**Background**

University groups and race teams that study running on two legs want a robot they can take out on public roads. They need a running bipedal humanoid robot, ready built. A specialist maker of research robots will sell it through dealers, who also service it. The maker is a machine shop with a small assembly team. Its volume can't carry casting dies or large moulds.

**Goals**

- 19 driven axes, shared between legs, trunk and arms.
- Run at 10 km/h on a level road, with landings that put 2.5 times the robot's weight on one leg.
- Run for 0.8 h on a charge at a mean draw of 900 W.
- Hold 2 kg at each hand at arm's length for ten seconds.
- Know its position and heading on an open road, and see people and obstacles around it.
- Be ready for the next run within five minutes, using hand tools.

**Constraints**

- 100 robots a year.
- Mass 49 kg, ready to run.
- Upright with its arms down, it passes a doorway 800 mm wide and 2,000 mm high.
- Supply 57.6 V nominal.
- Air up to 30 °C, no rain. Spray from a wet road must not get into the drives of knees and ankles.
- It will fall in training. A fall from standing may damage covers, but not the frame or the joints.
- People run beside it. A stop on the robot and one by radio must each cut the power to all joints, and one failed switch must not keep the power on.
- When switched off, it hangs from a single hoist hook.
- It carries two computers of 100 x 100 x 32 mm with VESA 75 threads, on which customers run their own software.

---

## What a stride asks

I size for 55 kg, which is what the pieces add up to with the water bag empty, not for the 49 kg that are wanted. Its 1.5 kg of water add 3% to the loads below. A landing at 2.5 times the weight is then 2.5 x 55 x 9.81 = 1.35 kN on one leg. With the knee bent 60° and links of 400 mm, the knee lies 200 mm off the line from hip to ankle, so it needs 270 N m. At 10 km/h a leg 0.87 m long sweeps back at 2.8 / 0.87 = 3.2 rad/s, and must come forward faster.

## Spending 19 axes

| Option | For | Against |
|---|---|---|
| Legs 5, waist 1, arms 4 | Light lower legs; arms swing, twist and bend | The foot can't tilt sideways |
| Legs 6, waist 1, arms 3 | The foot follows the road's camber | One more drive on each lower leg |

I take the first. Each leg has hip yaw, roll and pitch, a knee and an ankle. Each arm has shoulder pitch and roll, arm twist and elbow.

## Keeping weight out of the swinging leg

A drive at the knee is the simple answer. But the motor, gears and output bearing of a knee drive alone weigh 1.26 kg, and 400 mm below the hip they add 1.26 x 0.4² = 0.20 kg m² to every swing. So the knee drive sits on the hip pitch axis, and a crank, a 400 mm rod and an equal lever turn the knee. The ankle drive sits 105 mm below the knee and works the foot the same way.

The pitch and knee drives stand end to end, which puts the leg's plane 120 mm outside the roll axis. A landing then asks 1.35 x 120 = 162 N m of hip roll.

## Two drive sizes

Nineteen tailored drives would mean many short runs. Two sizes make 900 large and 1,000 small drives a year. The large one is 108 mm across and serves waist, hips and knees; the small one is 74 mm and serves ankles and arms. Both have a frameless motor, a two-stage planetary set, a crossed roller output bearing, two encoders and their own driver board.

| Joint | Needs, N m | Peak rating, N m (motor x ratio x 0.94) | Rated, N m |
|---|---|---|---|
| Hip roll | 162 | 220 (9.5 x 25 x 0.94 = 223) | 72 |
| Knee | 270 | 360 (9.5 x 42 x 0.94 = 375) | 120 |
| Ankle | see below | 59 (2.6 x 25 x 0.94 = 61) | 20 |
| Shoulder | 22 | 59 (2.6 x 25 x 0.94 = 61) | 20 |

- **Gears:** at the knee's peak the last sun carries 360 / 5 = 72 N m, or 1.88 kN on each of four planets. On teeth of module 0.8, 10.5 wide, that is about 1.88 x 2.8 / (10.5 x 0.8) = 630 MPa at the root. They are case-hardened, but the planets' teeth bend both ways, so the life of roots and flanks has to be worked out with the gears' maker before release.
- **Bearing:** the leg stands 109 mm outside the hip pitch drive's output bearing, so a landing tilts it with 147 N m. Its equivalent load is 1.35 + 2 x 147 / 75 = 5.3 kN, against a static catalogue rating of 24.3 kN.
- **Ankle:** 59 N m hold the landing force only 44 mm ahead of the ankle. The foot stands on a heel pad and a toe pad, so before release its stride must change: under load the foot must lie flat, not roll from heel to toe as it is drawn, with both pads sharing the force, and the knee must bend 60° at most. At the 105° drawn, the knee would need 1.35 x 400 x sin 52.5° = 428 N m, more than its peak. At 60° the hips pass 2 x 400 x cos 30° + 70 = 763 mm above the road, against about 600 as drawn, so the whole stride has to be worked out anew. On the toe pad alone, at least 116 mm ahead, the ankle holds 59 / 0.116 = 0.5 kN. A larger drive would put back the weight that I have just taken out.
- **Shoulder:** 2 kg at the hand's tip, 0.64 m out, ask 13 N m, and the arm's own weight an estimated 9.

## The knee's rod

The levers are 40 mm long and stand 35° ahead of upright. At -15° the rod's arm shrinks to 40 x sin 20° = 13.7 mm, and peak torque pushes it with 26.3 kN. A steel bar 16 mm square and 400 long buckles at 69 kN; the same bar in aluminium buckles at 24 kN. So this rod is steel. It is necked to 12 mm at both ends to enter the slots, which leaves an estimated 61 kN. The crank gets a second bearing in the outer thigh. Hard stops at -17° and 122° keep the levers away from dead centre.

## Legs and torso as boxes

Thigh and shin are each two milled halves that close round the rods. A plain tube would need separate seats for drives and bearings. Dowels of 5 mm, eight in a thigh and four in a shin, carry the shear between the halves.

A torso milled in one piece would start as a 38 kg billet. I build it from two 3 mm plates, a base, two shelves and a top plate, with two trussed webs against racking.

| Pieces | Material | Process and what it asks |
|---|---|---|
| Drive housings, caps, flanges | aluminium 7075-T6 | Turned, then milled; bores step down from the ends |
| Pelvis, hips, legs, arm links | aluminium 7075-T6 | Milled; radii in the pockets |
| Rotor shafts, axles, knee rods | steel 42CrMo4 | Turned or milled as sold, about 30 HRC |
| Planet and rod pins | steel 100Cr6 | Turned, hardened, ground |
| Torso plates, shelves, webs | aluminium 7075-T6 | Laser-cut; threads tapped in a jig |
| Shells, head, back pack, arm covers | PA12 | Powder-printed; open for the powder to leave |
| Plug boots, hands | silicone, EPDM | Pressed in small moulds |
| Body pads | foam | Cut from sheet |

## Power, stop and leads

Two packs of 432 Wh slide in from the sides. One screw and one plug free each of them, and the leads to the legs run down the gap between them. One central pack would block that way. Each pack feeds its own side through two switches in series. The button on the back opens both. The radio opens the first, and the second then depends on the computer. Before release the receiver therefore needs a second relay, whose contact opens that switch without the computer. It belongs in series with the button's second contact. That takes two more wires to the receiver and two more pins on the power board, whose layout has to be worked out for them.

Leads run through the hollow shafts of waist, hip yaw, hip roll and the first two shoulder joints. The knee drive closes the end of the hip pitch shaft, so the knee's lead passes outside in a loop; the elbow's passes the arm twist in the same way. The lead in the shoulder pitch shaft twists by up to 164° each way, and its life is to be tested. A lug stops the waist at ±139°.

## Heat, spray and falls

Fins would add weight to the legs. Instead a pump mists the knee and ankle drives from a 1.5 l bag. If all of it evaporates in 0.8 h, it takes away about 1.2 kW. Caps close on O-rings and plugs sit in silicone boots. No lead passes through the knee or ankle shafts, so closed crank hubs can cover their ends. Foam covers chest, shoulders, elbows and hips.

## Building and servicing it

The pelvis comes first, with its yaw drives; then the waist with the torso's base, the hips and the legs. The torso's front plate takes the shelves with the power board, the shoulder drives, the head with the top plate, and the chest shell. The back plate then closes the frame, and the other shells, packs and arms follow. Most drives open by three or six screws round the cap, which bares the driver board. The knee drive has to leave the thigh first, and the shoulder pitch drive its barrel.

## Check against the brief

| Target | Verdict |
|---|---|
| 19 axes | Met |
| 10 km/h | To be tested; the hips reach 22.7 rad/s |
| Landing at 2.5 times the weight | Missed in the stride drawn: the knee has the torque at 60°, but not at 105°, and the ankle with the foot flat, but not on heel or toe alone. Hip roll has it; whole leg to be tested |
| 0.8 h at 900 W | Met on energy: 864 / 900 = 0.96 h; the draw is to be tested |
| 2 kg at each hand | Drives have the torque: 22 N m of 59 peak, but above the 20 rated; whether the windings stand that for ten seconds has to be worked out from their heating, and the arm's pieces are to be load-tested |
| Position and sight | Two antennas 310 mm apart, lidar and camera; to be tested |
| Five-minute turnaround | To be timed |
| 49 kg | Missed: about 56.5 kg with the water, to be weighed. The 7.5 kg too many outweigh both packs, at 5.2 kg, so I ask the buyer whether 56.5 kg will do |
| Doorway | Met: about 570 x 1,790 mm with the forearms bent forward, widest over the ankle drives; straight arms hang outside the hip pads, at 2 x (207.5 + 57 + 64) = 657 mm |
| 57.6 V | Met |
| 30 °C, spray, falls | To be tested |
| Stops | Button met; radio missed, since its second switch needs the computer |
| Single hook | Strap on the top plate; to be load-tested |
| Two VESA 75 computers | Met |
| 100 a year without casting dies | Met |

Weak spots that remain:

- The knee rod's bushes see 26.3 kN on 12 x 12 mm, 183 MPa, at the end of travel. PTFE-lined bronze carries about 140 MPa in motion, so the knee's driver board must limit the torque near both ends to keep the rod under 140 x 144 = 20.2 kN, which is 276 N m at -15°.
- No joint has a brake, so a stopped robot falls unless it hangs. Before release its drives must brake the fall without supply, by a circuit on the driver boards that shorts the windings and has yet to be worked out; how fast the legs then sink, and what it asks of the gears, is to be tested, and as it can still topple, people beside it must stay out of reach of a fall.
- Shoulder roll would bring the arm's foam against the antenna at an estimated 158°, so its driver board stops it at 150°, whatever the computers ask. Limbs can still touch the body at other ends, and where they do depends on several joints at once. Customers run their own software on both computers, so before release these poses have to be worked out, and the driver boards must stop the joints short of them too.

None of these changes due before release is in the model yet: it still has the heel-to-toe stride with the knee at 105°, and lacks the receiver's second relay, the knee's torque limit, the drives' braking without supply and the driver boards' limits for poses of several joints.

design.py (build123d, millimetres) builds the pieces and their assembly, and ends with product, the parts list, where each made piece names the folder of its shop programs. Part 1 of 5:

FILE: design.py
import functools
import math
from bisect import bisect
from collections import defaultdict
from dataclasses import dataclass, replace
from itertools import accumulate

from build123d import *


# Each link has X forward, Y to the left and Z up. Sizes are those of the left limbs.

# ---- Skeleton
HIP_HALF, HIP_AHEAD, LEG_OUT = 87.5, 39.5, 120
THIGH, SHIN, SOLE = 400, 400, 70
TORSO_UP = 174
SHOULDER, SHOULDER_TILT = (0, 155, 430), 25
ROLL_OUT, ROLL_DOWN, TWIST_DOWN = 56.5, 16.5, 134
ELBOW = (18.5, -198)
FOREARM = 280

# ---- Axes: range from the upright pose, angle in the stride (left, right), degrees a second
LEAN = (6, 25, 0)
AXES = {
    "waist": ((-135, 135), (-5,), 1300),
    "hip yaw": ((-25, 25), (-5, 1), 1300),
    "hip roll": ((-25, 25), (-9, -17), 1300),
    "hip pitch": ((-180, 145), (27, -103), 1300),
    "knee": ((-15, 120), (32, 79), 800),
    "ankle": ((-50, 30), (-2, -31), 520),
    "shoulder pitch": ((-164, 164), (-52, -1), 520),
    "shoulder roll": ((-19, 150), (31, 29), 520),  # its driver board stops it short of the antenna
    "arm twist": ((-75, 255), (-12, -5), 1150),
    "elbow": ((-72, 150), (-9, 13), 1150),
}

# ---- Fits and fasteners
PRESS, SNUG, SLIP, BOND, NIP, LEAD_IN = 0.03, 0.02, 0.06, 0.06, 0.04, 0.4
DOWEL_PLAY, DOWEL_POSITION = 0.05, 0.025
SEAM_PLAY, SEAM_POSITION = 0.1, 0.04  # the same for the long rows of dowels in thigh and shin
PITCH = {2.5: 0.45, 3: 0.5, 4: 0.7, 5: 0.8, 6: 1.0}
CLEAR = {2.5: 2.9, 3: 3.4, 4: 4.5, 5: 5.5, 6: 6.6}
HEAD = {2.5: 4.5, 3: 5.5, 4: 7, 5: 8.5, 6: 10}
COUNTERBORE = {3: 6.2, 4: 8, 5: 9.5, 6: 11}
KEY = {2.5: 2, 3: 2.5, 4: 3, 5: 4, 6: 5}


@dataclass(frozen=True)
class Stage:
    """A planetary stage whose ring stands still."""
    module: float
    teeth: tuple         # sun, planet, ring
    planets: int
    face: float

    @property
    def circles(self):
        return [self.module * count for count in self.teeth]

    @property
    def axles(self):
        return ring_of(self.planets, sum(self.circles[:2]), 0)

    @property
    def ratio(self):
        return 1 + self.teeth[2] / self.teeth[0]


@dataclass(frozen=True)
class Drive:
    """A joint drive. Its output face is z = 0, its plug points along X, and depths run back from that face. Inner sizes"""
    name: str
    d: float
    length: float
    roller: tuple        # crossed roller bearing: bore, outside, width
    ball: tuple          # rotor bearings: bore, outside, width
    rotor_press: float   # the rotor's interference on its shaft
    case_screws: tuple   # count, thread, circle
    out_screws: tuple
    cap_screws: int
    pilot: float
    boss: float          # hub of the driven link
    land: float          # how far that hub bears on the inner ring
    opening: float       # hole in the carrying link, whose rim bears on the outer ring
    seat: float          # thickness of the carrying link
    flange: float
    pins: tuple          # carrier pins: count, diameter
    dowels: tuple        # how many of them stand out into the link, and its holes for them
    stages: tuple        # at the motor, at the output
    carrier: float       # plate or thrust washer between flange and planets
    lobe: float          # four of them key the ring gear
    wall: tuple          # depths of the wall between gears and motor
    motor: tuple         # stator outside, air gap, stack
    deck: float          # depth of the board's face
    cap_bore: tuple      # spigot outside, inside
    tube: float
    ways: int            # pins of its plugs
    window: float        # for the inlet's plug
    cable: float
    lead_y: float        # where the windings' leads rise to the board
    lead_hole: float
    relief: tuple        # where the bearing plate's rim stands back from the phases' copper: half width, from
    gap_pad: float       # its thickness before the board squeezes it

    @property
    def ratio(self):
        return round(math.prod(stage.ratio for stage in self.stages), 3)

    @property
    def board(self):
        return self.cap_bore[1] - 1

    @property
    def board_holes(self):
        return ring_of(3, self.board - 7, 30)

    @property
    def phase_places(self):
        return [(k * PHASE_PITCH, self.lead_y) for k in (-1, 0, 1)]

    @property
    def sockets(self):
        """X of the pegs of the inlet, which faces the window, and of the outlet, which faces the hollow shaft."""
        return self.board / 2 - 5.2, 9.6 - self.board / 2

    @property
    def gear(self):
        return self.roller[1] - 6

    @property
    def lobes(self):
        return ring_of(4, self.gear + 5 - self.lobe)

    @property
    def pin_places(self):
        return ring_of(self.pins[0], self.out_screws[2], 0)

    @property
    def dowel_places(self):
        return self.pin_places[:self.dowels[0]]

    @property
    def stack(self):
        return self.wall[1] + 2.5, self.wall[1] + 2.5 + self.motor[2]

    @property
    def plate(self):
        """Depths of the bearing plate's web."""
        return self.stack[1] + 2.5, self.stack[1] + 4.5

    @property
    def well(self):
        """Diameter and depth of the bearing plate's well, in which the encoders' rings turn."""
        return self.tube + 23, self.deck - BOARD_T - 6.7

    @property
    def pad_seat(self):
        """Depth of the bearing plate's face on which the board squeezes the gap pad."""
        return round(self.deck - BOARD_T - PAD_GAP, 1)

    @property
    def journals(self):
        """Depths of the rear faces of the two rotor bearings."""
        return self.wall[0] + 1 + self.ball[2], self.well[1] - 1.2

    @property
    def seam(self):
        return self.deck + 5

    @property
    def plug(self):
        """On the skin, in the middle of the window; its X points toward the output."""
        return Plane((self.d / 2, 0, SILL - self.deck - WINDOW_H / 2), (0, 0, 1), (1, 0, 0))


LARGE = Drive("Large", d=108, length=74, roller=(60, 90, 13), ball=(17, 26, 5), rotor_press=0.05, case_screws=(8, 4, 98), out_screws=(8, 5, 48), cap_screws=6,
              pilot=32, boss=75, land=68, opening=82, seat=7.5, flange=15, pins=(4, 8), dowels=(4, 8),
              stages=(Stage(0.8, (24, 36, 96), 3, 4.5), Stage(0.8, (24, 36, 96), 4, 10.5)), carrier=0.3, lobe=9, wall=(32.5, 34.5),
              motor=(98, 78, 15), deck=60.5, cap_bore=(100, 89.5), tube=13, ways=8, window=18, cable=5.6, lead_y=41.7, lead_hole=2.5, relief=(11, 31.7), gap_pad=3)
SMALL = Drive("Small", d=74, length=62, roller=(50, 61, 5), ball=(12, 21, 5), rotor_press=PRESS, case_screws=(6, 3, 67.5), out_screws=(6, 4, 38), cap_screws=3,
              pilot=25, boss=54, land=54, opening=57, seat=6, flange=7, pins=(3, 4), dowels=(1, 4.1),
              stages=(Stage(0.5, (24, 36, 96), 3, 3), Stage(0.5, (24, 36, 96), 3, 7)), carrier=2, lobe=7, wall=(21, 23),
              motor=(67, 49, 11), deck=48.5, cap_bore=(69, 62), tube=8, ways=4, window=12, cable=2.8, lead_y=27, lead_hole=1.75, relief=(20.5, 0), gap_pad=2.5)
KNEE = replace(LARGE, stages=(Stage(0.5, (20, 64, 148), 3, 4.5), LARGE.stages[1]))
PILOT_DEPTH, DOWEL_OUT, OUT_GRIP, CASE_GRIP = 2, 3.5, 4, 3
PLANET_JOURNAL, PIN_SUNK, PIN_PLAY = (10, 10), 1, 0.08  # a planet pin's journal: diameter, length; where its seat starts; play at a carrier
BOARD_T, PHASE_PITCH, CAP_FLOOR, RETAINER_T, KNEE_DRIVE = 1.6, 5.4, 1.5, 4.5, 82
SUN_DOG, PLATE_PRESS, EYELET_PRESS, STEM, CAP_THREAD, SEAL, PAD_GAP = (4, 3), 0.08, 0.1, 5, 3, 1.5, 2.4
OUTPUT_TRACK, ROTOR_TRACK, TRACK_GAP = (3.2, 9), (19, 22), 1.5  # the encoder rings' rims: diameters over the tube's, and how far from the board
SMALL_BRIDGE_PITCH, PAD_NOTCH = 12.8, (5.4, 18)  # the small driver's half bridges; width and end of the gap pad's notch at each
SILL, WINDOW_H, WINDOW_R, BOOT_TIP, BOOT_SIDE = 1.5, 13, 2.5, 7, 4.5
PEGS = {4: [0], 8: [-2.35, 2.35]}  # Micro-Fit 3.0 angled headers 43045
HIP_KEY, KEY_SUNK = (20, 5), 3  # DIN 6885 A 5 x 5 x 20
COLLAR_D, COLLAR_T, COLLAR_CIRCLE, COLLAR_DOWEL = 120, (4, 6), 114, 3  # between the knee drive's housing and its back
CASE_DOWEL = ((-90, -45, 45, 90), 5, 6)  # from that housing into the thigh: angles, diameter, depth
# drive, rated and peak torque in N m, with 94% through the gears
RATINGS = {"hip": (LARGE, 72, 220), "knee": (KNEE, 120, 360), "ankle": (SMALL, 20, 59), "arm": (SMALL, 20, 59)}

# ---- Pelvis and hips
PELVIS_R, PELVIS_Z, PELVIS_WAIST = 60, (95.5, 158), 42
PELVIS_TIE = (9, 138)  # for the knees' leads
YAW_FACE, WAIST_FACE, ROLL_FACE, PITCH_FACE = 103, 192, -36, 18
WAIST_LUG_R, WAIST_LUG_T, WAIST_LUG_HALF, WAIST_OVERRUN = 54, (10, 6), 15, 4  # the waist's stop: reach, height on pelvis and torso, degrees
BUMPER_SCREWS = [(0, 112), (0, 142)]
BUMPER = [(-92, 104, 150, 44, 70, 4), (-70, 98, 160, 30, 82, 5), (0, 97, 162, 30, 84, 5), (70, 98, 160, 30, 82, 5), (92, 104, 150, 44, 70, 4)]
CLAMP_W, CLAMP_R, CLAMP_GAP, CLAMP_LUG, CLAMP_GRIP = 26, 60, 0.5, 71, 7.5
CLAMP_SCREWS = [(u, v) for u in (-64.5, 64.5) for v in (-6.5, 6.5)]
ROLL_CLAMP_X, HUB_FLAT, HUB_CABLE_X = -80, 25.5, -63
SADDLE, SADDLE_Z = {"hose": (8, 4), "lead": (-8, 6)}, -64  # y and bore, under the roll clamp
YAW_ARM_Z, YAW_ARM_W, YAW_EYE, YAW_CABLE_Z = (77, 94), 56, 88, 85.5

# ---- Legs
THIGH_HALF, THIGH_WALL, THIGH_EDGE, THIGH_ROOT, THIGH_BACK = 22, 3, 5, 60, -13
THIGH_KNEE = [(THIGH_BACK, -325, 120), (-36, -392, 30), (-18, -429, 26), (32, -429, 32), (THIGH_ROOT, -372, 60)]
THIGH_SCREWS = [(-38.5, 38.5), (-54.5, 0), (54.5, -90), (-7.5, -160), (54.5, -160), (-7.5, -280), (54.5, -280), (54.5, -335)]
SEAM_DOWEL = (5, 6)  # dowels carry the shear between the halves of thigh and shin: diameter, depth in each half
POST, POST_ROOT = 9, 4.2  # the posts that hold them, and the radius at which these meet a wall
THIGH_DOWELS = [(-31, -55), (-7.5, -138), (-7.5, -220), (-15.5, -358), (54.5, -55), (54.5, -125), (54.5, -220), (54.5, -308)]
THIGH_CABLE, THIGH_TIES = [(34, -122), (0, -318)], [(8, -96), (0, -350)]  # inner half, outer half
NEEDLE, NEEDLE_Y = (30, 35, 42, 12), 13.5  # HK3512 on an inner ring IR30x35x13
KNEE_FACE = PITCH_FACE + KNEE_DRIVE - LEG_OUT
KNEE_LEVER, KNEE_LEVER_ANGLE, KNEE_ROD_T, KNEE_PIN = 40, 35, 12, 12
OVERRUN, STOP_FACE = 2, 10  # the stops of knee and ankle: degrees past each end of the range, length of the front face
KNEE_PAD, FOOT_SWEEP = 16, 41  # reach round the axle of the pad that carries the knee's stop; room under the ankle's, across
PIN_SHANK = 1.55  # of a rod pin, in diameters
CIRCLIPS, CIRCLIP_PLAY = {12: (12.5, 1, 1.7, 3.4), 8: (8.4, 0.8, 1.1, 2.4)}, 0.1  # DIN 472, by bore: groove, thickness, back, lug
KNEE_AXLE, KNEE_HALF, TONGUE_HALF = 15, 14, 6
SHIN_HALF, SHIN_WALL, SHIN_TOP = 17, 4, -48
FITTING_SIDE = [(-21, 14, 16), (27, 53, 12), (41, 22, 30), (31, -20, 60), (31, SHIN_TOP), (26, -130, 5), (-2, -130, 5), (-2, -66, 8), (-21, SHIN_TOP)]
SHIN_SIDE = [(31, SHIN_TOP, 4), (-22, SHIN_TOP, 4), (-22, -SHIN - 22, 21), (24, -SHIN - 22, 21)]
TONGUE_SCREWS = [(12, -60 - 20 * k) for k in range(4)]
SHIN_SCREWS = [(20.5, -195), (-14.5, -290), (-14.5, -352)]
SHIN_DOWELS = [(22, -156), (22, -240), (-16.5, -240), (-16.5, -322)]
ANKLE_DRIVE, ANKLE_FACE = (-46, -105), 15
ANKLE_LEVER, ANKLE_ROD_T, ANKLE_PIN, CRANK_BEARING = 30, 8, 8, (12, 28, 8)  # bearing 6001
ANKLE_ROD = math.dist(ANKLE_DRIVE, (0, -SHIN))
KNEE_SHANK, ANKLE_SHANK, NECK_ROOT = (16, 80), (12, 50), 3  # a rod's thickness between its necks, and their length from the pins; their root radius
ANKLE_AXLE, FOOT_BLADE, FOOT_HALF = 12, 10, 18
ROD_SLOT = [(9.5, -12), (4.5, 9)]  # back and floor of the foot's slot for its rod, beside the bushes and over them
BUSH_WALL, BUSH_FLANGE, BUSH_LENGTH, END_PLAY, AXLE_SEAT, AXLE_THREAD = 1, 1, 9, 0.15, 3.5, 12
GUARD_R, GUARD_FACE, GUARD_SCREWS = 44, -36, [(-10, -94), (-10, -116)]
PAD_T = 12
HEEL_PAD, TOE_PAD = (-84, 62, 38), (143, 54, 44)  # middle, length, width
FOOT_SIDE = [(-113, PAD_T - SOLE, 3), (-113, -38, 8), (-40, -12, 60), (-9, 19, 16), (40, 11, 12), (62, -14, 50), (168, -30, 10), (168, PAD_T - SOLE, 3),
             (114, PAD_T - SOLE, 10), (98, -48, 20), (-36, -50, 20), (-52, PAD_T - SOLE, 10)]
THIGH_BAND_Z, NOZZLE = -178, (24, -80)
CLIP_Y, CLIP_BAND, ANKLE_NOZZLE = 40, (9, 0.7), (6, 32)  # the band's width and thickness; the nozzle's diameter and length

# ---- Arms
RING_R, ROLL_FRONT, LINK_X, LINK_HALF = 40, 31, (38, 46), 23
ELBOW_FACE, BONE_DISC, BONE_RIB, YOKE_HUB = 21, 14, 13, 14
COVER_SCREWS, ARM_CABLE = [(0, -45), (2, -112)], (-4, -134)
UPPER_ARM = [(15, -32.5, 32.5, -31, 31, 2.6), (70, -31, 32.5, -30, 29, 2.6), (130, -36, 32.5, -29, 30, 2.8), (170, -40, 32.5, -26, 32, 3.2), (200, -41, 32.5, -21, 34, 3.4)]
FOREARM_ROWS = [(55, -28, 35, -26, 26, 3), (90, -27, 30, -26, 26, 2.4), (135, -25, 25.5, -25, 25, 2), (170, -24.5, 24.5, -24.5, 24.5, 2)]
ARM_TUBE, ARM_TUBE_X, WRIST_D, WRIST_X, BALL_D, ARM_BAND_X = 25, (50, 290), 48, 246, 64, 173
COVER_WALL, ARM_SOCKET = 2, 32
CROOK = [(13, -155, 3), (25, -116, 6), (60, -116), (60, -155)]  # where the folded forearm lies in the upper arm
SCALLOP = [(50, 1.5), (140, 31), (50, 31)]  # where the upper arm lies in the folded forearm
SCALLOP_LIP = ((62, 1), 57, 26)  # middle and half axes of the cut that gives its lip a land
COVER_HEEL = -170  # where the outer cover ends square behind the elbow

# ---- Torso
FRAME_X, FRAME_T, SHELF_T = 60, 3, 8
BASE_Z = WAIST_FACE - TORSO_UP
SHELF_Z, TOP_Z = (114, 316), 512
BASE_SCREWS, SHELF_SCREWS, TOP_SCREWS = (-50, -34, 34, 50), (-70, -26, 26, 70), (-34, 34)
WEBS = {"Lower web": (-58, BASE_Z + 8, SHELF_Z[0], 1), "Upper web": (-17, SHELF_Z[0] + SHELF_T, SHELF_Z[1], 2)}  # y, bottom, top, bays
WEB_BAR, LEAD_TIE = 12, (8, 108)
BARREL_D, BARREL_BASE, BARREL_SCREWS = 82, (-70, -62), (-12, 12)
FRAME_SIDE = [(60, 11), (82, 110), (88, 320), (106, 380), (104, 420), (90, 497), (54, 511), (44, 523)]
TORSO = [(7, -86, 86, -71, 71, 5, 0), (40, -91, 91, -73, 73, 5, 0), (110, -100, 100, -77, 77, 5, 0), (220, -106, 106, -79, 79, 5, 0), (320, -114, 114, -80, 80, 5, 0),
         (385, -123, 123, -80, 80, 5, 0), (430, -123, 123, -80, 80, 5, 0), (480, -116, 116, -77, 77, 5, 0), (548, -100, 100, -71, 71, 4.4, 0)]
SHELL_WALL, SHELL_SEAM, SHELL_HOLE, PANEL_X = 2, 328, 3.6, 82
BELLY_SCREWS = [(y, z) for y in (-50, 50) for z in (60, 296)]
CHEST_SCREWS = [(way * y, z) for way in (-1, 1) for y, z in ((60, 350), (84, 490))]
PACK_SCREWS = [(y, z) for y in (-62, 62) for z in (236, 418)]
PUMP_BOX_SCREWS = [(-62, 150), (62, 150)]
PACK, PUMP_BOX = (-172, 106, 219, 436), (-166, 84, 98, 200)  # back, half width, bottom, top
PUMP, PUMP_Z, PUMP_PORT_X, PUMP_PORT_Y = (90, 40, 42), 140, -140, 30
PUMP_SCREWS = [(-20, PUMP_Z), (20, PUMP_Z)]
FILL_PORT, FILL_COUPLING, FILL_WAY = (-125, 30), (-107.5, 32, 552), Vector(0, 1, -2)
BATTERY, BATTERY_Y, LINER_Y = (114, 82, 193), 22, 74
COMPUTER, COMPUTER_Z, COMPUTER_SCREWS = (32, 100, 100), 445, [(y, z) for y in (-37.5, 37.5) for z in (-37.5, 37.5)]  # VESA 75
POWER_BOARD, POWER_HOLES, SPACER = (104, 150), [(x, y) for x in (-46, 46) for y in (-52, 52)], 6
BAR_D, BAR_Y, BAR_Z, BAR_X, BAR_BEND = 12, 84, 470, 98, 22
ANTENNA, EAR, STOP_Z = (-5, 155), (-96, 76), 178
ANCHOR_T, ANCHOR_SLOT = 3, (8, 14)
GNSS, GNSS_X = (30, 50, 12), -42
RECEIVER, BATTERY_PLUG = (-24, 0, 549), (-40, 164)
NECK_SCREWS = [(x, y) for x in (20, 46) for y in (-15, 15)]
NECK_GUARD = [(58, 86, 478), (76, 84, 508), (66, 74, 552), (36, 62, 572), (16, 56, 556), (15, 55, 536)]
HEAD_X, HEAD_LONG, HEAD_HALF, CROWN_Z, DOME_Z = 33, 80, 63, (679, 684), 698
DOME_RISE = 0.8
JAW = [(70, 44, 682), (79, 48, 643), (88, 41, 604), (95, 24, 576), (98, 0, 566)]
JAW_BORE = (10, 5)  # half axes
LIDAR, LIDAR_SCREWS, BRIDGE_T = (65, 38), [(x, y) for x in (-18, 18) for y in (-24, 24)], 4  # Livox Mid-360: four M3 on 36 x 48 in its base
CAMERA, CAMERA_AT, CAMERA_TILT, CAMERA_SCREWS = (42, 23, 23), (68, 0, 600), 10, [(-10, 0), (10, 0)]
RIM_SCREWS = [(HEAD_X + x, 0) for x in (-69, 69)]

# ---- Wrapped foam and webbing: thickness, width, then straights and (angle, inner radius) in turn
STRAP_END = [20, (-20, 2), 10.3, (20, 2), 7, (180, 2), 39, (90, 56)]  # folded through its anchor and box-stitched
THIGH_FLATS = (THIGH_ROOT - THIGH_BACK - 2 * THIGH_EDGE, 2 * (THIGH_HALF - THIGH_EDGE))
STRIPS = {
    "Hip wrap": (20, 44, [150, (198, THIGH_ROOT), 62]),
    "Shoulder wrap": (20, 54, [4, (140, SMALL.d / 2), 4]),
    "Arm wrap": (15, 44, [1, (270, SMALL.d / 2), 1]),
    "Arm cuff": (2, 44, [1, (356, SMALL.d / 2 + 15), 1]),
    "Thigh band": (2, 74, [THIGH_FLATS[1] / 2 - 0.5, (90, THIGH_EDGE), THIGH_FLATS[0], (90, THIGH_EDGE), THIGH_FLATS[1], (90, THIGH_EDGE),
                           THIGH_FLATS[0], (90, THIGH_EDGE), THIGH_FLATS[1] / 2 - 0.5]),
    "Wrist band": (2, 56, [1, (352, WRIST_D / 2), 1]),
    "Lifting strap": (2, 28, [*STRAP_END, 2 * (EAR[1] + ANCHOR_T - STRAP_END[-1][1]) + 1, *STRAP_END[::-1]]),
    "Pull loop": (1.5, 14, [80, (180, BAR_D / 2), 92, (180, BAR_D / 2), 11]),
}
# ---- Flat foam, rubber and cloth: thickness and corners
PADS = {
    "Hip pad": (20, [(70, 36, 30), (30, 72, 30), (-40, 68, 30), (-72, 20, 30), (-52, -66, 12), (10, -104, 12), (70, -92, 12)]),
    "Hip crown pad": (15, [(42, 42, 14), (-40, 46, 14), (-40, -56, 14), (36, -70, 14)]),
    "Thigh pad": (15, [(-22, -10, 4), (22, -10, 4), (22, -130, 4), (-22, -130, 4)]),
    "Shoulder pad": (25, [(-34, 40, 16), (34, 40, 16), (34, -58, 5), (-34, -58, 5)]),
    "Elbow pad": (15, [(-42, 44, 8), (42, 44, 8), (42, -40, 8), (-42, -40, 8)]),
    "Chest pad": (25, [(-82, 391, 14), (82, 391, 14), (82, 160, 14), (-82, 160, 14)]),
    "Bib pad": (20, [(-78, 372, 10), (78, 372, 10), (78, 166, 10), (-78, 166, 10)]),
    "Race bib": (0.5, [(-77, 356, 2), (77, 356, 2), (77, 195, 2), (-77, 195, 2)]),
    "Nape pad": (20, [(-57, 478, 5), (57, 478, 5), (57, 535, 20), (0, 600, 14), (-57, 535, 20)]),
    "Battery liner": (4, [(-7, 135, 2), (7, 135, 2), (7, 305, 2), (-7, 305, 2)]),  # squeezed to 3
    "Pack strap": (2, [(-156, 240, 2), (-132, 240, 2), (-132, 414, 2), (-156, 414, 2)]),
}


# ======== Sketches and features ========

ACROSS = {"x": Plane.YZ, "y": Plane.XZ, "z": Plane.XY}
CUT, KEEP = Mode.SUBTRACT, Mode.INTERSECT
CENTRE = [(0, 0)]


def polar(radius, angle):
    return radius * math.cos(math.radians(angle)), radius * math.sin(math.radians(angle))


def ring_of(count, circle, first=None):
    """Evenly spaced points on a circle; unless told otherwise they straddle the X axis."""
    return [polar(circle / 2, (180 / count if first is None else first) + 360 * k / count) for k in range(count)]


def outline(corners=(), circles=(), blend=0):
    """A polygon of (u, v) or (u, v, corner radius), merged with circles (u, v, diameter); blend rounds the corners that are left."""
    with BuildSketch() as sketch:
        if corners:
            Polygon(*[c[:2] for c in corners], align=None)
            for u, v, radius in (c for c in corners if len(c) == 3):
                fillet(sketch.vertices().sort_by_distance((u, v, 0))[0], radius)
        for u, v, d in circles:
            with Locations((u, v)):
                Circle(d / 2)
        if blend:
            ends = [(edge @ t, edge % t) for edge in sketch.edges() for t in (0, 1)]
            ways = {v: [way for point, way in ends if (point - Vector(v)).length < 1e-4] for v in sketch.vertices()}
            fillet([v for v, (a, b) in ways.items() if a.cross(b).length > 0.05], blend)
    return sketch.sketch


def block(u0, u1, v0, v1, radius=0):
    """A rectangle between limits, with rounded corners."""
    with BuildSketch() as sketch:
        with Locations(((u0 + u1) / 2, (v0 + v1) / 2)):
            RectangleRounded(abs(u1 - u0), abs(v1 - v0), radius) if radius else Rectangle(abs(u1 - u0), abs(v1 - v0))
    return sketch.sketch


def discs(d, points=CENTRE):
    with BuildSketch() as sketch:
        with Locations(*points):
            Circle(d / 2)
    return sketch.sketch


def slab(across, start, end, sketch, mode=Mode.ADD):
    """Extrudes a sketch from one coordinate to another, along a named axis or a plane's normal."""
    plane = ACROSS[across] if isinstance(across, str) else across
    way = Vector(0, 1, 0) if plane is ACROSS["y"] else plane.z_dir
    extrude(sketch.moved(Pos(way * start) * plane.location), amount=end - start, dir=way, mode=mode)


def drill(across, start, end, d, points=CENTRE):
    slab(across, start, end, discs(d, points), CUT)


def tap(across, start, end, thread, points=CENTRE):
    """Blind tapped holes; the core hole runs on two pitches."""
    drill(across, start, end + math.copysign(2 * PITCH[thread], end - start), thread - PITCH[thread], points)
    drill(across, start, end, thread, points)


def counterbore(across, mouth, floor, end, thread, points):
    drill(across, mouth, end, CLEAR[thread], points)
    drill(across, mouth, floor, COUNTERBORE[thread], points)


def turn(profile, plane=Plane.XY, mode=Mode.ADD):
    """Revolves a closed profile of (diameter, height) or (diameter, height, chamfer) about a plane's normal."""
    corners, points = [Vector(p[0] / 2, p[1]) for p in profile], []
    for k, corner in enumerate(corners):
        beside = (corners[k - 1], corners[(k + 1) % len(corners)])
        points += [corner + (p - corner).normalized() * profile[k][2] for p in beside] if len(profile[k]) == 3 else [corner]
    half = outline([(p.X, p.Y) for p in points]).moved(plane.location * Plane.XZ.location)
    revolve(half, Axis(plane.origin, plane.z_dir), mode=mode)


def fitted_bore(plane, depth, d, through=False):
    """A bore down from a plane, with a lead-in at each mouth."""
    mouth = d + 2 * LEAD_IN
    far = [(d, LEAD_IN - depth), (mouth, -depth)] if through else [(d, -depth)]
    turn([(0, 0), (mouth, 0), (d, -LEAD_IN), *far, (0, -depth)], plane, CUT)


def circlip_groove(plane, d):
    """The DIN 472 groove in a rod pin's bore, just beyond the plane of the pin's end."""
    groove, thickness = CIRCLIPS[d][:2]
    drill(plane, CIRCLIP_PLAY, thickness + 2 * CIRCLIP_PLAY, groove)


def sideways(point, y, way=1):
    """The plane at (x, z) and y whose normal points to the left, or with way -1 to the right."""
    return Plane((point[0], y, point[1]), (1, 0, 0), (0, way, 0))


def case_seat(drive, plane, depth=2):
    """Where a link carries a drive: a register for the housing, the opening for the output, sunk screws."""
    count, thread, circle = drive.case_screws
    d = drive.d + SLIP
    turn([(0, -depth), (d + 2 * LEAD_IN, -depth), (d, LEAD_IN - depth), (d, 0), (drive.opening, 0), (drive.opening, drive.seat), (0, drive.seat)], plane, CUT)
    counterbore(plane, drive.seat, CASE_GRIP, 0, thread, ring_of(count, circle))


def output_hub(drive, plane, height):
    """The hub by which a link stands on a drive's output, with its pilot; it touches the bearing's inner ring only."""
    pilot, tip = drive.pilot - SLIP, 0.3 - PILOT_DEPTH
    relief = [(drive.land, 0.5), (drive.boss, 0.5)] if drive.land < drive.boss else []
    turn([(0, tip), (pilot, tip, LEAD_IN), (pilot, 0), (drive.land, 0), *relief, (drive.boss, height), (0, height)], plane)


def output_holes(drive, plane, height, heads="cup", grip=OUT_GRIP, screws=None, cable=True):
    """Screw holes, dowel holes and cable way of that hub; the heads lie in one cup, in counterbores or bare."""
    count, thread, circle = drive.out_screws
    drill(plane, 0, height, CLEAR[thread], screws or ring_of(count, circle))
    drill(plane, 0, OUT_GRIP, drive.dowels[1], drive.dowel_places)
    if cable:
        drill(plane, -PILOT_DEPTH, height, drive.tube + 3)
    if heads == "cup":
        drill(plane, grip, height, circle + HEAD[thread] + 1.5)
    if heads == "sunk":
        drill(plane, grip, height, COUNTERBORE[thread], ring_of(count, circle))


def key_outline():
    with BuildSketch() as sketch:
        SlotOverall(*HIP_KEY)
    return sketch.sketch


def key_plane(depth):
    """On the skin of a large drive, at that depth on its plug's side; its X lies along the drive."""
    return Plane((LARGE.d / 2, 0, -depth), (0, 0, 1), (1, 0, 0))


def keyway_floor(seat, depth):
    return Plane(seat.location * key_plane(depth).location).offset(HIP_KEY[1] - KEY_SUNK + 0.3)


def keyway_ends(seat, depth):
    return [tuple(keyway_floor(seat, depth).from_local_coords((way * (HIP_KEY[0] - HIP_KEY[1]) / 2, 0))) for way in (-1, 1)]


def keyway(seat, depth):
    """The closed seat in a clamp's crown for the key that places and clocks its drive"""
    slab(keyway_floor(seat, depth), -KEY_SUNK, 0, key_outline(), CUT)


def section(x, y0, y1, z0, z1, n, mid):
    """The outline across X at x. n: 2 an ellipse, 6 nearly square."""
    y, half, edges = (y0 + y1) / 2, (y1 - y0) / 2, []
    for high in (z1 - mid, z0 - mid):
        turns = [k * math.pi / 400 for k in range(401)]
        rise = [abs(math.sin(t)) ** (2 / n) if 0 < k < 400 else 0 for k, t in enumerate(turns)]
        fine = [Vector(x, y + half * math.copysign(abs(math.cos(t)) ** (2 / n), math.cos(t)), mid + high * r) for t, r in zip(turns, rise)]
        run = [0, *accumulate((b - a).length for a, b in zip(fine, fine[1:]))]
        spots = [(bisect(run, s := run[-1] * k / 12) - 1, s) for k in range(1, 12)]
        points = [fine[0], *(fine[i] + (fine[i + 1] - fine[i]) * ((s - run[i]) / (run[i + 1] - run[i])) for i, s in spots), fine[-1]]
        ways = [Vector(0, 0, way * high).normalized() * (run[-1] / 12) for way in (1, -1)]
        edges.append(Edge.make_spline(points, ways, parameters=list(range(13)), scale=False))
    return Wire(edges)


def evened(rows, count):
    """Rows at even steps, on curves that pass through the given ones and never overshoot them."""
    steps = [math.hypot(b[0] - a[0], max(abs(v - u) for u, v in zip(a[1:5], b[1:5]))) for a, b in zip(rows, rows[1:])]
    rates = [[(v - u) / h for u, v in zip(a, b)] for a, b, h in zip(rows, rows[1:], steps)]
    slopes = [rates[0], *([2 * p * q / (p + q) if p * q > 0 else 0 for p, q in zip(a, b)] for a, b in zip(rates, rates[1:])), rates[-1]]
    out = []
    for i in range(count):
        s, k = i * sum(steps) / (count - 1), 0
        while k < len(steps) - 1 and s > steps[k]:
            s, k = s - steps[k], k + 1
        t, h = s / steps[k], steps[k]
        out.append([(1 + 2 * t) * (1 - t) ** 2 * a + t * (1 - t) ** 2 * h * p + t * t * (3 - 2 * t) * b + t * t * (t - 1) * h * q
                    for a, b, p, q in zip(rows[k], rows[k + 1], slopes[k], slopes[k + 1])])
    return out


def body(rows, wall=0, start=None, end=None, at=Plane.XY, count=12):
    """A smooth solid along X through rows (x, y0, y1, z0, z1, n, mid), or with a wall the room inside it. start and end close it with an edge radius."""
    rows = [(r[0], r[1] + wall, r[2] - wall, r[3] + wall, r[4] - wall, r[5], r[6] if len(r) > 6 else (r[3] + r[4]) / 2) for r in rows]
    for way, edge in ((1, start), (-1, end)):
        (x, y0, y1, z0, z1, n, mid), rest = (rows[0], rows[1:]) if way > 0 else (rows[-1], rows[-2::-1])
        radius, x = (edge - wall, x + way * wall) if edge else (0, x - way * bool(wall))
        arc = [(radius * (1 - math.cos(a)), radius * (1 - math.sin(a))) for a in map(math.radians, (20, 38, 55, 72, 90) if edge else (90,))]
        rows = ([(x + way * d, y0 + e, y1 - e, z0 + e, z1 - e, n, mid) for d, e in arc] + rest)[::way]
    return Solid.make_loft([at * section(*r) for r in evened(rows, count)])


def right_hand(left):
    with BuildPart() as piece:
        mirror(left, Plane.XZ)
    return piece.part


# ======== Joint drives ========
# Motor, gearing, bearings, encoders and board

COLLAR_SCREWS = ring_of(16, COLLAR_CIRCLE, 0)[1:]  # the plug stands in the first one's place
COLLAR_DOWELS = [polar(COLLAR_CIRCLE / 2, way * 101.25) for way in (1, -1)]
CASE_DOWELS = [polar(LARGE.case_screws[2] / 2, angle) for angle in CASE_DOWEL[0]]
KEY_DEPTHS = {"pitch": PITCH_FACE, "roll": ROLL_FACE - ROLL_CLAMP_X}


def cap_screw_planes(drive):
    """A plane on the head of each screw round the housing, just under its skin."""
    return [Plane((x, y, -drive.deck), (0, 0, 1), (x, y, 0)) for x, y in ring_of(drive.cap_screws, drive.d - 0.5)]


def turned_housing(drive, collar=False):
    """The output bearing, bought within 0.02 of its width, is bonded in, and the link or retainer nips it."""
    front, seat, roller, width = drive.wall[0], drive.ball[1] + SNUG, drive.roller[1] + SNUG, drive.roller[2] - NIP
    stator, spigot, neck = drive.motor[0], drive.cap_bore[0], COLLAR_T[0] - drive.seam
    end = [(drive.d, neck), (COLLAR_D, neck, 0.2), (COLLAR_D, -drive.seam, 0.3)] if collar else [(drive.d, -drive.seam, 0.6)]
    with BuildPart() as housing:
        turn([(drive.d, 0, LEAD_IN), *end, (spigot, -drive.seam, LEAD_IN), (spigot, -drive.plate[0]), (stator, -drive.plate[0], 0.3), (stator, -drive.stack[0]),
              (seat, -drive.stack[0], LEAD_IN), (seat, -front - 1), (seat - 3, -front - 1), (seat - 3, -front),
              (drive.gear, -front), (drive.gear, -width), (roller, -width), (roller, 0, LEAD_IN)])
    return housing.part


def housing_features(drive):
    """Threads for the link, pockets for the ring gear's lobes, room for the windings round the bearing's hub, and the plug's notch."""
    count, thread, circle = drive.case_screws
    tap("z", 0, -2.2 * thread, thread, ring_of(count, circle))
    drill("z", -1, -drive.wall[0], drive.lobe, drive.lobes)
    slab("z", -drive.stack[0], -drive.wall[1], discs(drive.motor[0] - 2) - discs(drive.ball[1] + 6), CUT)
    slab("z", -drive.seam, SILL + 0.5 - drive.deck, block(drive.board / 2, drive.d, -drive.window / 2 - 0.5, drive.window / 2 + 0.5), CUT)


def make_housing(drive):
    head, hole = 2.24 * CAP_THREAD, CLEAR[CAP_THREAD]
    with BuildPart() as housing:
        add(turned_housing(drive))
        housing_features(drive)
        for plane in cap_screw_planes(drive):
            turn([(0, 1), (head + 2, 1), (hole, (hole - head) / 2), (hole, -6), (0, -6)], plane, CUT)
    return housing.part


def make_hip_housing():
    """Has a key's seat for the pitch clamp and one for the roll clamp."""
    with BuildPart() as housing:
        add(make_housing(LARGE))
        for depth in KEY_DEPTHS.values():
            slab(key_plane(depth), -KEY_SUNK, 1, key_outline(), CUT)
    return housing.part


def make_knee_housing():
    """Carries the leg: dowelled to the thigh in front, and bolted to its back by a collar."""
    with BuildPart() as housing:
        add(turned_housing(KNEE, collar=True))
        housing_features(KNEE)
        drill("z", 0, -CASE_DOWEL[2], CASE_DOWEL[1], CASE_DOWELS)
        drill("z", -KNEE.seam, COLLAR_T[0] - KNEE.seam, CLEAR[3], COLLAR_SCREWS)
        drill("z", -KNEE.seam, COLLAR_T[0] - KNEE.seam, COLLAR_DOWEL + DOWEL_PLAY, COLLAR_DOWELS)
    return housing.part


def window_outline(drive, grow=0):
    return block(-WINDOW_H / 2 - grow, WINDOW_H / 2 + grow, -drive.window / 2 - grow, drive.window / 2 + grow, WINDOW_R + grow)


def plug_window(drive):
    """Closed all round for the boot to seal in; its sill lies below the board's face."""
    slab(drive.plug, (drive.cap_bore[1] - drive.d) / 2 - 2, 10, window_outline(drive), CUT)


def cap_spigot(drive):
    """Its chamfer squeezes the O-ring into the corner between housing and bearing plate."""
    outside, inside = drive.cap_bore
    return [(inside, -drive.plate[1] - 0.1), (outside - SLIP, -drive.plate[1] - 0.1, SEAL + 0.4), (outside - SLIP, -drive.seam)]


def make_cap(drive, hole=0):
    """A lead may leave by a hole in its middle."""
    floor, step, ledge = CAP_FLOOR - drive.length, (drive.d - drive.cap_bore[1]) / 4, -drive.seam - 4.5
    mouth = (LEAD_IN,) if hole else ()
    with BuildPart() as cap:
        turn([*cap_spigot(drive), (drive.d - step, -drive.seam), (drive.d - step, ledge, 0.6), (drive.d - 2 * step, ledge),
              (drive.d - 2 * step, -drive.length, 1), (hole, -drive.length, *mouth), (hole, floor, *mouth), (drive.cap_bore[1], floor)])
        plug_window(drive)
        for plane in cap_screw_planes(drive):
            drill(plane, 0, (drive.cap_bore[1] - drive.d) / 2 - 1, CAP_THREAD)
    return cap.part


def make_waist_cap():
    return make_cap(LARGE, hole=20)


def make_twist_cap():
    return make_cap(SMALL, hole=8)


def make_knee_back():
    """Closes the knee drive and stands on the hip pitch output."""
    drive, pilot, collar = KNEE, KNEE.pilot - SLIP, -KNEE.seam - COLLAR_T[1]
    back, tip, floor = RETAINER_T + 0.6 - KNEE_DRIVE, 0.3 - PILOT_DEPTH - KNEE_DRIVE, CAP_FLOOR - KNEE.length
    with BuildPart() as cap:
        turn([*cap_spigot(drive), (COLLAR_D, -drive.seam, 0.3), (COLLAR_D, collar, 0.6), (drive.d, collar), (drive.d, back, 1), (drive.land, back),
              (drive.land, -KNEE_DRIVE), (pilot, -KNEE_DRIVE), (pilot, tip, LEAD_IN), (0, tip), (0, floor), (drive.cap_bore[1], floor)])
        output_holes(drive, Plane.XY.offset(-KNEE_DRIVE), KNEE_DRIVE + floor, cable=False)
        drill("z", -drive.seam, collar, 3, COLLAR_SCREWS)
        drill("z", -drive.seam, collar, COLLAR_DOWEL, COLLAR_DOWELS)
        plug_window(drive)
    return cap.part


def make_cap_seal(drive):
    with BuildPart() as ring:
        Torus((drive.cap_bore[0] - SEAL) / 2, SEAL / 2)
    return ring.part


def boot_room(drive, angled):
    """What the plug and its wires take up in a boot, which stands on z = 0."""
    sunk = (drive.d - drive.cap_bore[1]) / 2 - 1
    with BuildPart() as room:
        extrude(block(0.9 - WINDOW_H / 2, WINDOW_H / 2 - 0.9, 2 - drive.window / 2, drive.window / 2 - 2, 1), sunk + (2 * BOOT_SIDE - 0.5 if angled else 2.5), taper=1.5)
    return room.part, sunk


def boot_outlet(drive, angled):
    """The plane from which the lead leaves it."""
    sunk = boot_room(drive, angled)[1]
    return Plane((WINDOW_H / 2, 0, sunk + BOOT_SIDE), (0, 1, 0), (1, 0, 0)) if angled else Plane((0, 0, sunk + BOOT_TIP), (0, 1, 0), (0, 0, 1))


def make_boot(drive, angled=False):
    """Holds the inlet's plug, is squeezed into the window and is sealed round the lead with silicone. The plug inside it"""
    room, sunk = boot_room(drive, angled)
    with BuildPart() as boot:
        extrude(window_outline(drive, 0.25), sunk + (2 * BOOT_SIDE + 1 if angled else 4), taper=1)
        fillet(boot.faces().sort_by(Axis.Z)[-1].edges(), 1.2)
        if not angled:
            turn([(0, sunk), (drive.cable + 4, sunk), (drive.cable + 2.4, sunk + BOOT_TIP), (0, sunk + BOOT_TIP)])
        add(room, mode=CUT)
        drill(boot_outlet(drive, angled), 1, -WINDOW_H / 2, drive.cable)
    return boot.part


def make_bearing_plate(drive):
    (front, back), seat, floor = drive.plate, drive.ball[1] + SNUG, drive.journals[1] + 0.2
    mouth, rim, top, (well, sunk) = floor - drive.ball[2], drive.board - 2.2, drive.deck - BOARD_T, drive.well
    with BuildPart() as plate:
        turn([(seat, -mouth, LEAD_IN), (seat + 6, -mouth), (seat + 6, 2 - sunk), (well + 4, 2 - sunk), (well + 4, -front),
              (drive.cap_bore[0] + PLATE_PRESS, -front, LEAD_IN), (drive.cap_bore[0] + PLATE_PRESS, -back), (rim, -back), (rim, -top, LEAD_IN),
              (rim - 10.5, -top), (rim - 10.5, -drive.pad_seat), (well, -drive.pad_seat), (well, -sunk), (seat - 3, -sunk), (seat - 3, -floor), (seat, -floor)])
        drill("z", -top, -front, 2.5, drive.board_holes)
        slab("z", -top, -drive.pad_seat, block(-drive.relief[0], *drive.relief, drive.d), CUT)
        slab("z", -top, -back, block(-drive.d, drive.d, -9, 9), CUT)
        slab("z", -drive.pad_seat, -front, block(-10, 10, drive.lead_y - 5, drive.lead_y + 4.5, 2.6), CUT)
    return plate.part


def make_gap_pad():
    """Self-adhesive; lies under the large driver's MOSFETs and passes their heat to the bearing plate."""
    with BuildPart() as pad:
        slab("z", 0, LARGE.gap_pad, outline([(-30, 11, 2), (30, 11, 2), (30, 21, 2), (15, 33, 2), (-15, 33, 2), (-30, 21, 2)]) - discs(LARGE.well[0] + 3))
    return pad.part


def make_small_gap_pad():
    """The same under the small driver's, on a ledge of its bearing plate, notched for the gate drivers and the windings' leads"""
    half, (width, end) = SMALL.relief[0] - 0.5, PAD_NOTCH
    with BuildPart() as pad:
        with BuildSketch() as sector:
            add((discs(SMALL.board - 3) - discs(SMALL.well[0] + 1)) & block(-half, half, 9.5, SMALL.d))
            add(block(-10, 10, SMALL.lead_y - 5, SMALL.d), mode=CUT)
            with GridLocations(SMALL_BRIDGE_PITCH, 0, 3, 1):
                Rectangle(width, 2 * end, mode=CUT)
            fillet(sector.vertices(), 0.6)
        extrude(amount=SMALL.gap_pad)
    return pad.part


def make_output_flange(drive):
    count, thread, circle = drive.out_screws
    seat, width = drive.roller[0] - SNUG, drive.roller[2] - NIP
    shoulder = (drive.roller[0] + drive.land) / 2 + 1
    with BuildPart() as flange:
        turn([(drive.pilot, 0, LEAD_IN), (seat, 0, LEAD_IN), (seat, -width), (shoulder, -width), (shoulder, -drive.flange),
              (drive.tube + BOND, -drive.flange), (drive.tube + BOND, -PILOT_DEPTH, LEAD_IN), (drive.pilot, -PILOT_DEPTH)])
        drill("z", 0, -drive.flange, thread, ring_of(count, circle))
        for place in drive.pin_places:
            fitted_bore(Plane((*place, -drive.flange), z_dir=(0, 0, -1)), drive.flange, drive.pins[1])
    return flange.part


def make_rotor_shaft(drive):
    journal, nose, tail = drive.ball[0], drive.wall[0] + 1, drive.well[1] + 2.8
    front, back = drive.journals[0], drive.journals[1] - drive.ball[2]
    with BuildPart() as shaft:
        turn([(drive.tube + 1, -nose), (journal, -nose, 0.3), (journal, -front), (journal + 2.5, -front, 0.3), (journal + 2.5, 1.5 - back),
              (journal + 5, 1.5 - back), (journal + 5, 0.5 - back), (journal + 2.5, 0.5 - back),
              (journal + 2.5, -back), (journal, -back), (journal, -tail, 0.3), (drive.tube + 1, -tail)])
        slab("z", -nose, -nose - SUN_DOG[1], block(-journal, journal, -SUN_DOG[0] / 2, SUN_DOG[0] / 2), CUT)
    return shaft.part


def make_ring(inside, outside, start, end):
    """A plain ring along Z: tubes, spacers, bushes and bearing rings."""
    with BuildPart() as ring:
        turn([(inside, start), (outside, start), (outside, end), (inside, end)])
    return ring.part


def make_cable_tube(drive):
    """Turns with the output, keeps the leads off the rotor and carries the output encoder's ring."""
    return make_ring(drive.tube - 1, drive.tube, -PILOT_DEPTH, BOARD_T - drive.deck)


def make_eyelet(drive):
    """Caps the tube's end with a wide, smooth mouth, over which the lead turns to its plug."""
    end, outside = BOARD_T - drive.deck, drive.tube + 3
    with BuildPart() as eyelet:
        turn([(drive.tube - EYELET_PRESS, end + 2, 0.3), (outside, end + 2), (outside, -drive.deck), (outside - 1, -drive.deck), (drive.tube - 0.4, end - 1),
              (drive.tube - 1, end - 0.3), (drive.tube - 1, end), (drive.tube - EYELET_PRESS, end)])
    return eyelet.part


def make_encoder_stem():
    """Stands in the knee drive in the tube's place, thin enough to pass its small sun."""
    neck = -KNEE.flange - KNEE.carrier - KNEE.stages[1].face
    with BuildPart() as stem:
        turn([(0, -PILOT_DEPTH), (KNEE.tube, -PILOT_DEPTH, LEAD_IN), (KNEE.tube, neck, LEAD_IN), (STEM, neck),
              (STEM, BOARD_T + 1.5 - KNEE.deck, 0.3), (0, BOARD_T + 1.5 - KNEE.deck)])
    return stem.part


def make_retainer():
    """Holds the output bearing of a drive that sits in a clamp."""
    count, thread, circle = LARGE.case_screws
    with BuildPart() as ring:
        turn([(LARGE.opening, 0), (LARGE.d, 0), (LARGE.d, RETAINER_T, LEAD_IN), (LARGE.opening, RETAINER_T)])
        with Locations(*[(x, y, RETAINER_T) for x, y in ring_of(count, circle)]):
            CounterSinkHole(CLEAR[thread] / 2, 1.12 * thread, counter_sink_angle=90)
    return ring.part


def make_stator(drive):
    """The large one's phases end in three tinned copper pins, which are soldered into the driver board."""
    (outside, gap, _), (front, back) = drive.motor, drive.stack
    with BuildPart() as stator:
        turn([(gap + 0.5, -front), (gap + 3, -front), (gap + 3, 2 - front, 0.8), (outside - 4, 2 - front, 0.8), (outside - 4, -front), (outside - BOND, -front),
              (outside - BOND, -back), (outside - 4, -back), (outside - 4, -back - 2, 0.8), (gap + 1, -back - 2), (gap + 1, -back), (gap + 0.5, -back)])
        if drive is LARGE:
            slab("z", -back, -drive.deck - 1.5, discs(drive.lead_hole - 0.2, drive.phase_places))
    return stator.part

def make_rotor(drive):
    (front, back), gap, bore = drive.stack, drive.motor[1], drive.ball[0] + 2.5 - drive.rotor_press
    hub = (drive.journals[0] + 0.5, drive.journals[1] - drive.ball[2] - 1.5)
    with BuildPart() as rotor:
        turn([(gap - 0.5, -front), (gap - 0.5, -back), (gap - 8, -back), (gap - 8, -hub[1]), (bore, -hub[1]), (bore, -hub[0]), (bore + 8, -hub[0]),
              (bore + 8, 2 - hub[1]), (gap - 8, 2 - hub[1]), (gap - 8, -front)])
        drill("z", -front, -back, gap / 6, ring_of(6, (gap + bore) / 2))
    return rotor.part


def make_ring_gear(drive):
    """Both stages' rings in one, drawn to their pitch circles; four lobes key it to the housing."""
    first, second = drive.stages
    front = drive.flange + drive.carrier
    with BuildPart() as ring:
        slab("z", -front, -drive.wall[0], discs(drive.gear - BOND) + discs(drive.lobe - BOND, drive.lobes))
        drill("z", -front, -drive.wall[0], first.circles[2])
        drill("z", -front, first.face + 1 - drive.wall[0], second.circles[2])
    return ring.part


def make_sun(drive):
    """The first stage's sun, drawn to its pitch circle; two dogs on its collar lie in the rotor shaft's slot."""
    first, wall, collar, half = drive.stages[0], drive.wall[0], drive.ball[0] - 0.2, (SUN_DOG[0] - BOND) / 2
    with BuildPart() as sun:
        slab("z", first.face + 0.4 - wall, -wall, discs(first.circles[0]))
        slab("z", -wall, -wall - 1, discs(collar))
        slab("z", -wall - 1, -wall - 0.8 - SUN_DOG[1], (discs(collar) - discs(drive.tube + 1)) & block(-collar, collar, -half, half))
        drill("z", 0, -drive.length, (STEM if drive is KNEE else drive.tube) + 0.6)
    return sun.part


def make_carrier(drive):
    """The planets of both stages, with the first carrier and the second sun between them. A large drive's last planets slip onto the pins in its flange;
    a small one's run on a plate, whose three pins are bonded into the flange."""
    (first, second), pin, front = drive.stages, drive.pins[1], drive.flange + drive.carrier
    web = front + second.face, drive.wall[0] - 0.4 - first.face
    with BuildPart() as carrier:
        slab("z", -drive.flange, -front, discs(drive.out_screws[2] + 1.75 * pin))
        slab("z", -front, -web[0], discs(second.circles[1] - 0.6, second.axles) + discs(second.circles[0]))
        slab("z", -web[0], 0.3 - web[1], discs(sum(first.circles[:2]) + 8))
        slab("z", 0.3 - web[1], 0.4 - drive.wall[0], discs(first.circles[1] - 0.6, first.axles))
        drill("z", 0, 0.3 - web[1], drive.tube + 0.6)
        for place in drive.pin_places:
            face = Plane((*place, -drive.flange))
            if drive is SMALL:
                tip = drive.flange + (DOWEL_OUT if place in drive.dowel_places else -PIN_SUNK)
                turn([(0, 0), (pin - PIN_PLAY, 0), (pin - PIN_PLAY, tip, LEAD_IN), (0, tip)], face)
            else:
                fitted_bore(face, web[0] - drive.flange, PLANET_JOURNAL[0])
    return carrier.part


def planet_pin_steps():
    """Diameter, from and to of the dowel for the driven link, the press seat and the planet's journal."""
    pin, (journal, length), back = LARGE.pins[1], PLANET_JOURNAL, -LARGE.flange
    return (pin - DOWEL_PLAY, -PIN_SUNK, DOWEL_OUT), (pin + SNUG, back, -PIN_SUNK), (journal - PIN_PLAY, back - length, back)


def make_planet_pin(stock=0):
    """Pressed singly into a large output flange from behind, up to its shoulder. stock is what the grinder takes off"""
    (dowel, step, tip), (seat, shoulder, _), (journal, end, _) = [(d + stock, *ends) for d, *ends in planet_pin_steps()]
    edge = LEAD_IN + stock / 2
    nose = [(seat, tip, edge), (seat, shoulder, stock)] if stock else [(dowel, tip, edge), (dowel, step), (seat, step), (seat, shoulder)]
    with BuildPart() as pin:
        turn([(0, tip), *nose, (journal, shoulder), (journal, end, edge), (0, end)])
        if not stock:
            fillet(pin.edges().filter_by(GeomType.CIRCLE).sort_by_distance((0, 0, shoulder))[0], LEAD_IN)
    return pin.part


def make_roller_ring(drive, outer):
    bore, outside, width = drive.roller
    race = (bore + outside) / 2
    return make_ring(race + 0.05, outside, 0, -width) if outer else make_ring(bore, race - 0.05, 0, -width)


def make_ball_ring(sizes, outer):
    bore, outside, width = sizes
    race = round(bore + (outside - bore) / 3, 1)
    return make_ring(race, outside, 0, width) if outer else make_ring(bore, race - 0.1, 0, width)


def make_rotor_encoder(drive):
    """A magnet ring that reaches round the output encoder's ring to the board. Its rim's face has as many poles as the motor."""
    front, top, (inside, outside) = drive.well[1] + 0.8, drive.deck - BOARD_T - TRACK_GAP, [drive.tube + d for d in ROTOR_TRACK]
    with BuildPart() as ring:
        turn([(drive.ball[0] + BOND, -front), (outside, -front), (outside, -top), (inside, -top), (inside, -front - 1.8), (drive.ball[0] + BOND, -front - 1.8)])
    return ring.part


def make_output_encoder(drive):
    """A magnet ring with two poles, across its diameter. Its rim stands round the eyelet."""
    board, bore, (inside, outside) = BOARD_T - drive.deck, (STEM if drive is KNEE else drive.tube) + BOND, [drive.tube + d for d in OUTPUT_TRACK]
    front, hub, top = board + 3.8, board + 2, board + TRACK_GAP
    with BuildPart() as ring:
        turn([(bore, front), (outside, front), (outside, top), (inside, top), (inside, hub), (bore, hub)])
    return ring.part


def make_driver_board(drive):
    with BuildPart() as board:
        add(make_ring(drive.tube + 4, drive.board, 0, BOARD_T))
        drill("z", 0, BOARD_T, 2.7, [(x, -y) for x, y in drive.board_holes])
        drill("z", 0, BOARD_T, 3, [(x, y) for x in drive.sockets for y in PEGS[drive.ways]])
        drill("z", 0, BOARD_T, drive.lead_hole, [(x, -y) for x, y in drive.phase_places])
    return board.part


# ======== Pelvis and legs ========

YAW_SEAT = Plane((0, 0, YAW_FACE), (-1, 0, 0), (0, 0, -1))
WAIST_SEAT = Plane((0, 0, WAIST_FACE), (0, 1, 0), (0, 0, -1))
ROLL_SEAT = Plane((ROLL_FACE, 0, 0), (0, 0, 1), (1, 0, 0))
ROLL_HUB = Plane((ROLL_FACE - HIP_AHEAD, 0, 0), (0, 1, 1), (1, 0, 0))
PITCH_SEAT = Plane((0, PITCH_FACE, 0), (-1, 0, 0), (0, 1, 0))
KNEE_SEAT = Plane((0, KNEE_FACE, 0), (1, 0, -1), (0, 1, 0))
ANKLE_SEAT = Plane((ANKLE_DRIVE[0], ANKLE_FACE, ANKLE_DRIVE[1]), (1, 0, 2), (0, -1, 0))
ANKLE_BAND = Plane((ANKLE_DRIVE[0], CLIP_Y, ANKLE_DRIVE[1]), (-5, 0, -2), (0, 1, 0))
HORN = polar(KNEE_LEVER, 90 - KNEE_LEVER_ANGLE)
# The rod pins' ends that circlips hold; the cranks' other ends are shut in by the thigh and the shin.
HORN_PIN_ENDS = [sideways(HORN, way * KNEE_PIN, way) for way in (1, -1)]
FOOT_PIN_ENDS = [sideways((ANKLE_LEVER, 0), way * ANKLE_PIN, way) for way in (1, -1)]
CRANK_PIN_END = Plane((KNEE_LEVER, 0, KNEE_PIN - KNEE_FACE))


def make_pelvis():
    """Two cups for the yaw drives, and between them a hollow column up to the waist, with the lug of its stop in front."""
    hips, (bottom, top) = [(0, HIP_HALF), (0, -HIP_HALF)], PELVIS_Z
    middle = [(x * PELVIS_WAIST, y * HIP_HALF) for x, y in ((-1, -1), (1, -1), (1, 1), (-1, 1))]
    half, under = 180 - AXES["waist"][0][1] - WAIST_OVERRUN - WAIST_LUG_HALF, WAIST_FACE - LARGE.seat - 1
    lug = outline([(0, 0), polar(WAIST_LUG_R, -half), polar(WAIST_LUG_R, half)], [(0, 0, LARGE.boss)], blend=3.2)
    with BuildPart() as pelvis:
        slab("z", bottom, top, outline(middle, [(*hip, 2 * PELVIS_R) for hip in hips], blend=30))
        chamfer(pelvis.faces().sort_by(Axis.Z)[-1].edges() + pelvis.faces().sort_by(Axis.Z)[0].edges(), 3)
        output_hub(LARGE, WAIST_SEAT, WAIST_FACE - top)
        slab("z", top, under, lug & block(0, LARGE.boss / 2 + 0.5, -WAIST_LUG_R, WAIST_LUG_R))
        slab("z", under - WAIST_LUG_T[0], under, lug)
        drill("z", top, WAIST_FACE, LARGE.d + 1, hips)
        for hip in hips:
            case_seat(LARGE, Plane(Pos(*hip) * YAW_SEAT.location), top - YAW_FACE)
        slab("z", bottom, WAIST_FACE - 10, block(-31.5, 31.5, -31.5, 31.5, 23), CUT)
        output_holes(LARGE, WAIST_SEAT, 10)
        slab("x", -PELVIS_WAIST, -20, block(-14, 14, top + 3, top + 20, 6), CUT)
        tap("x", PELVIS_WAIST, PELVIS_WAIST - 7, 3, BUMPER_SCREWS)
        drill("x", -PELVIS_WAIST, -20, CLEAR[4], [(way * PELVIS_TIE[0] + k, PELVIS_TIE[1]) for way in (-1, 1) for k in (-4.5, 4.5)])
    return pelvis.part


def make_pelvis_bumper():
    across = Plane((0, 0, 0), (0, 1, 0), (1, 0, 0))
    with BuildPart() as bumper:
        add(body(BUMPER, start=5, end=5, at=across, count=20))
        add(body(BUMPER, 3, start=5, end=5, at=across, count=20), mode=CUT)
        slab("x", PELVIS_WAIST, 82, discs(12, BUMPER_SCREWS))
        slab("z", 90, 170, block(0, PELVIS_WAIST, -120, 120), CUT)
        slab("z", 90, 170, outline([(0, 25), (PELVIS_WAIST, 25), (54, 54), (0, 54)], [(0, HIP_HALF, 2 * PELVIS_R + 1)]), CUT)
        slab("z", 90, 170, outline([(0, -25), (PELVIS_WAIST, -25), (54, -54), (0, -54)], [(0, -HIP_HALF, 2 * PELVIS_R + 1)]), CUT)
        counterbore("x", 90, PELVIS_WAIST + 3, PELVIS_WAIST, 3, BUMPER_SCREWS)
    return bumper.part
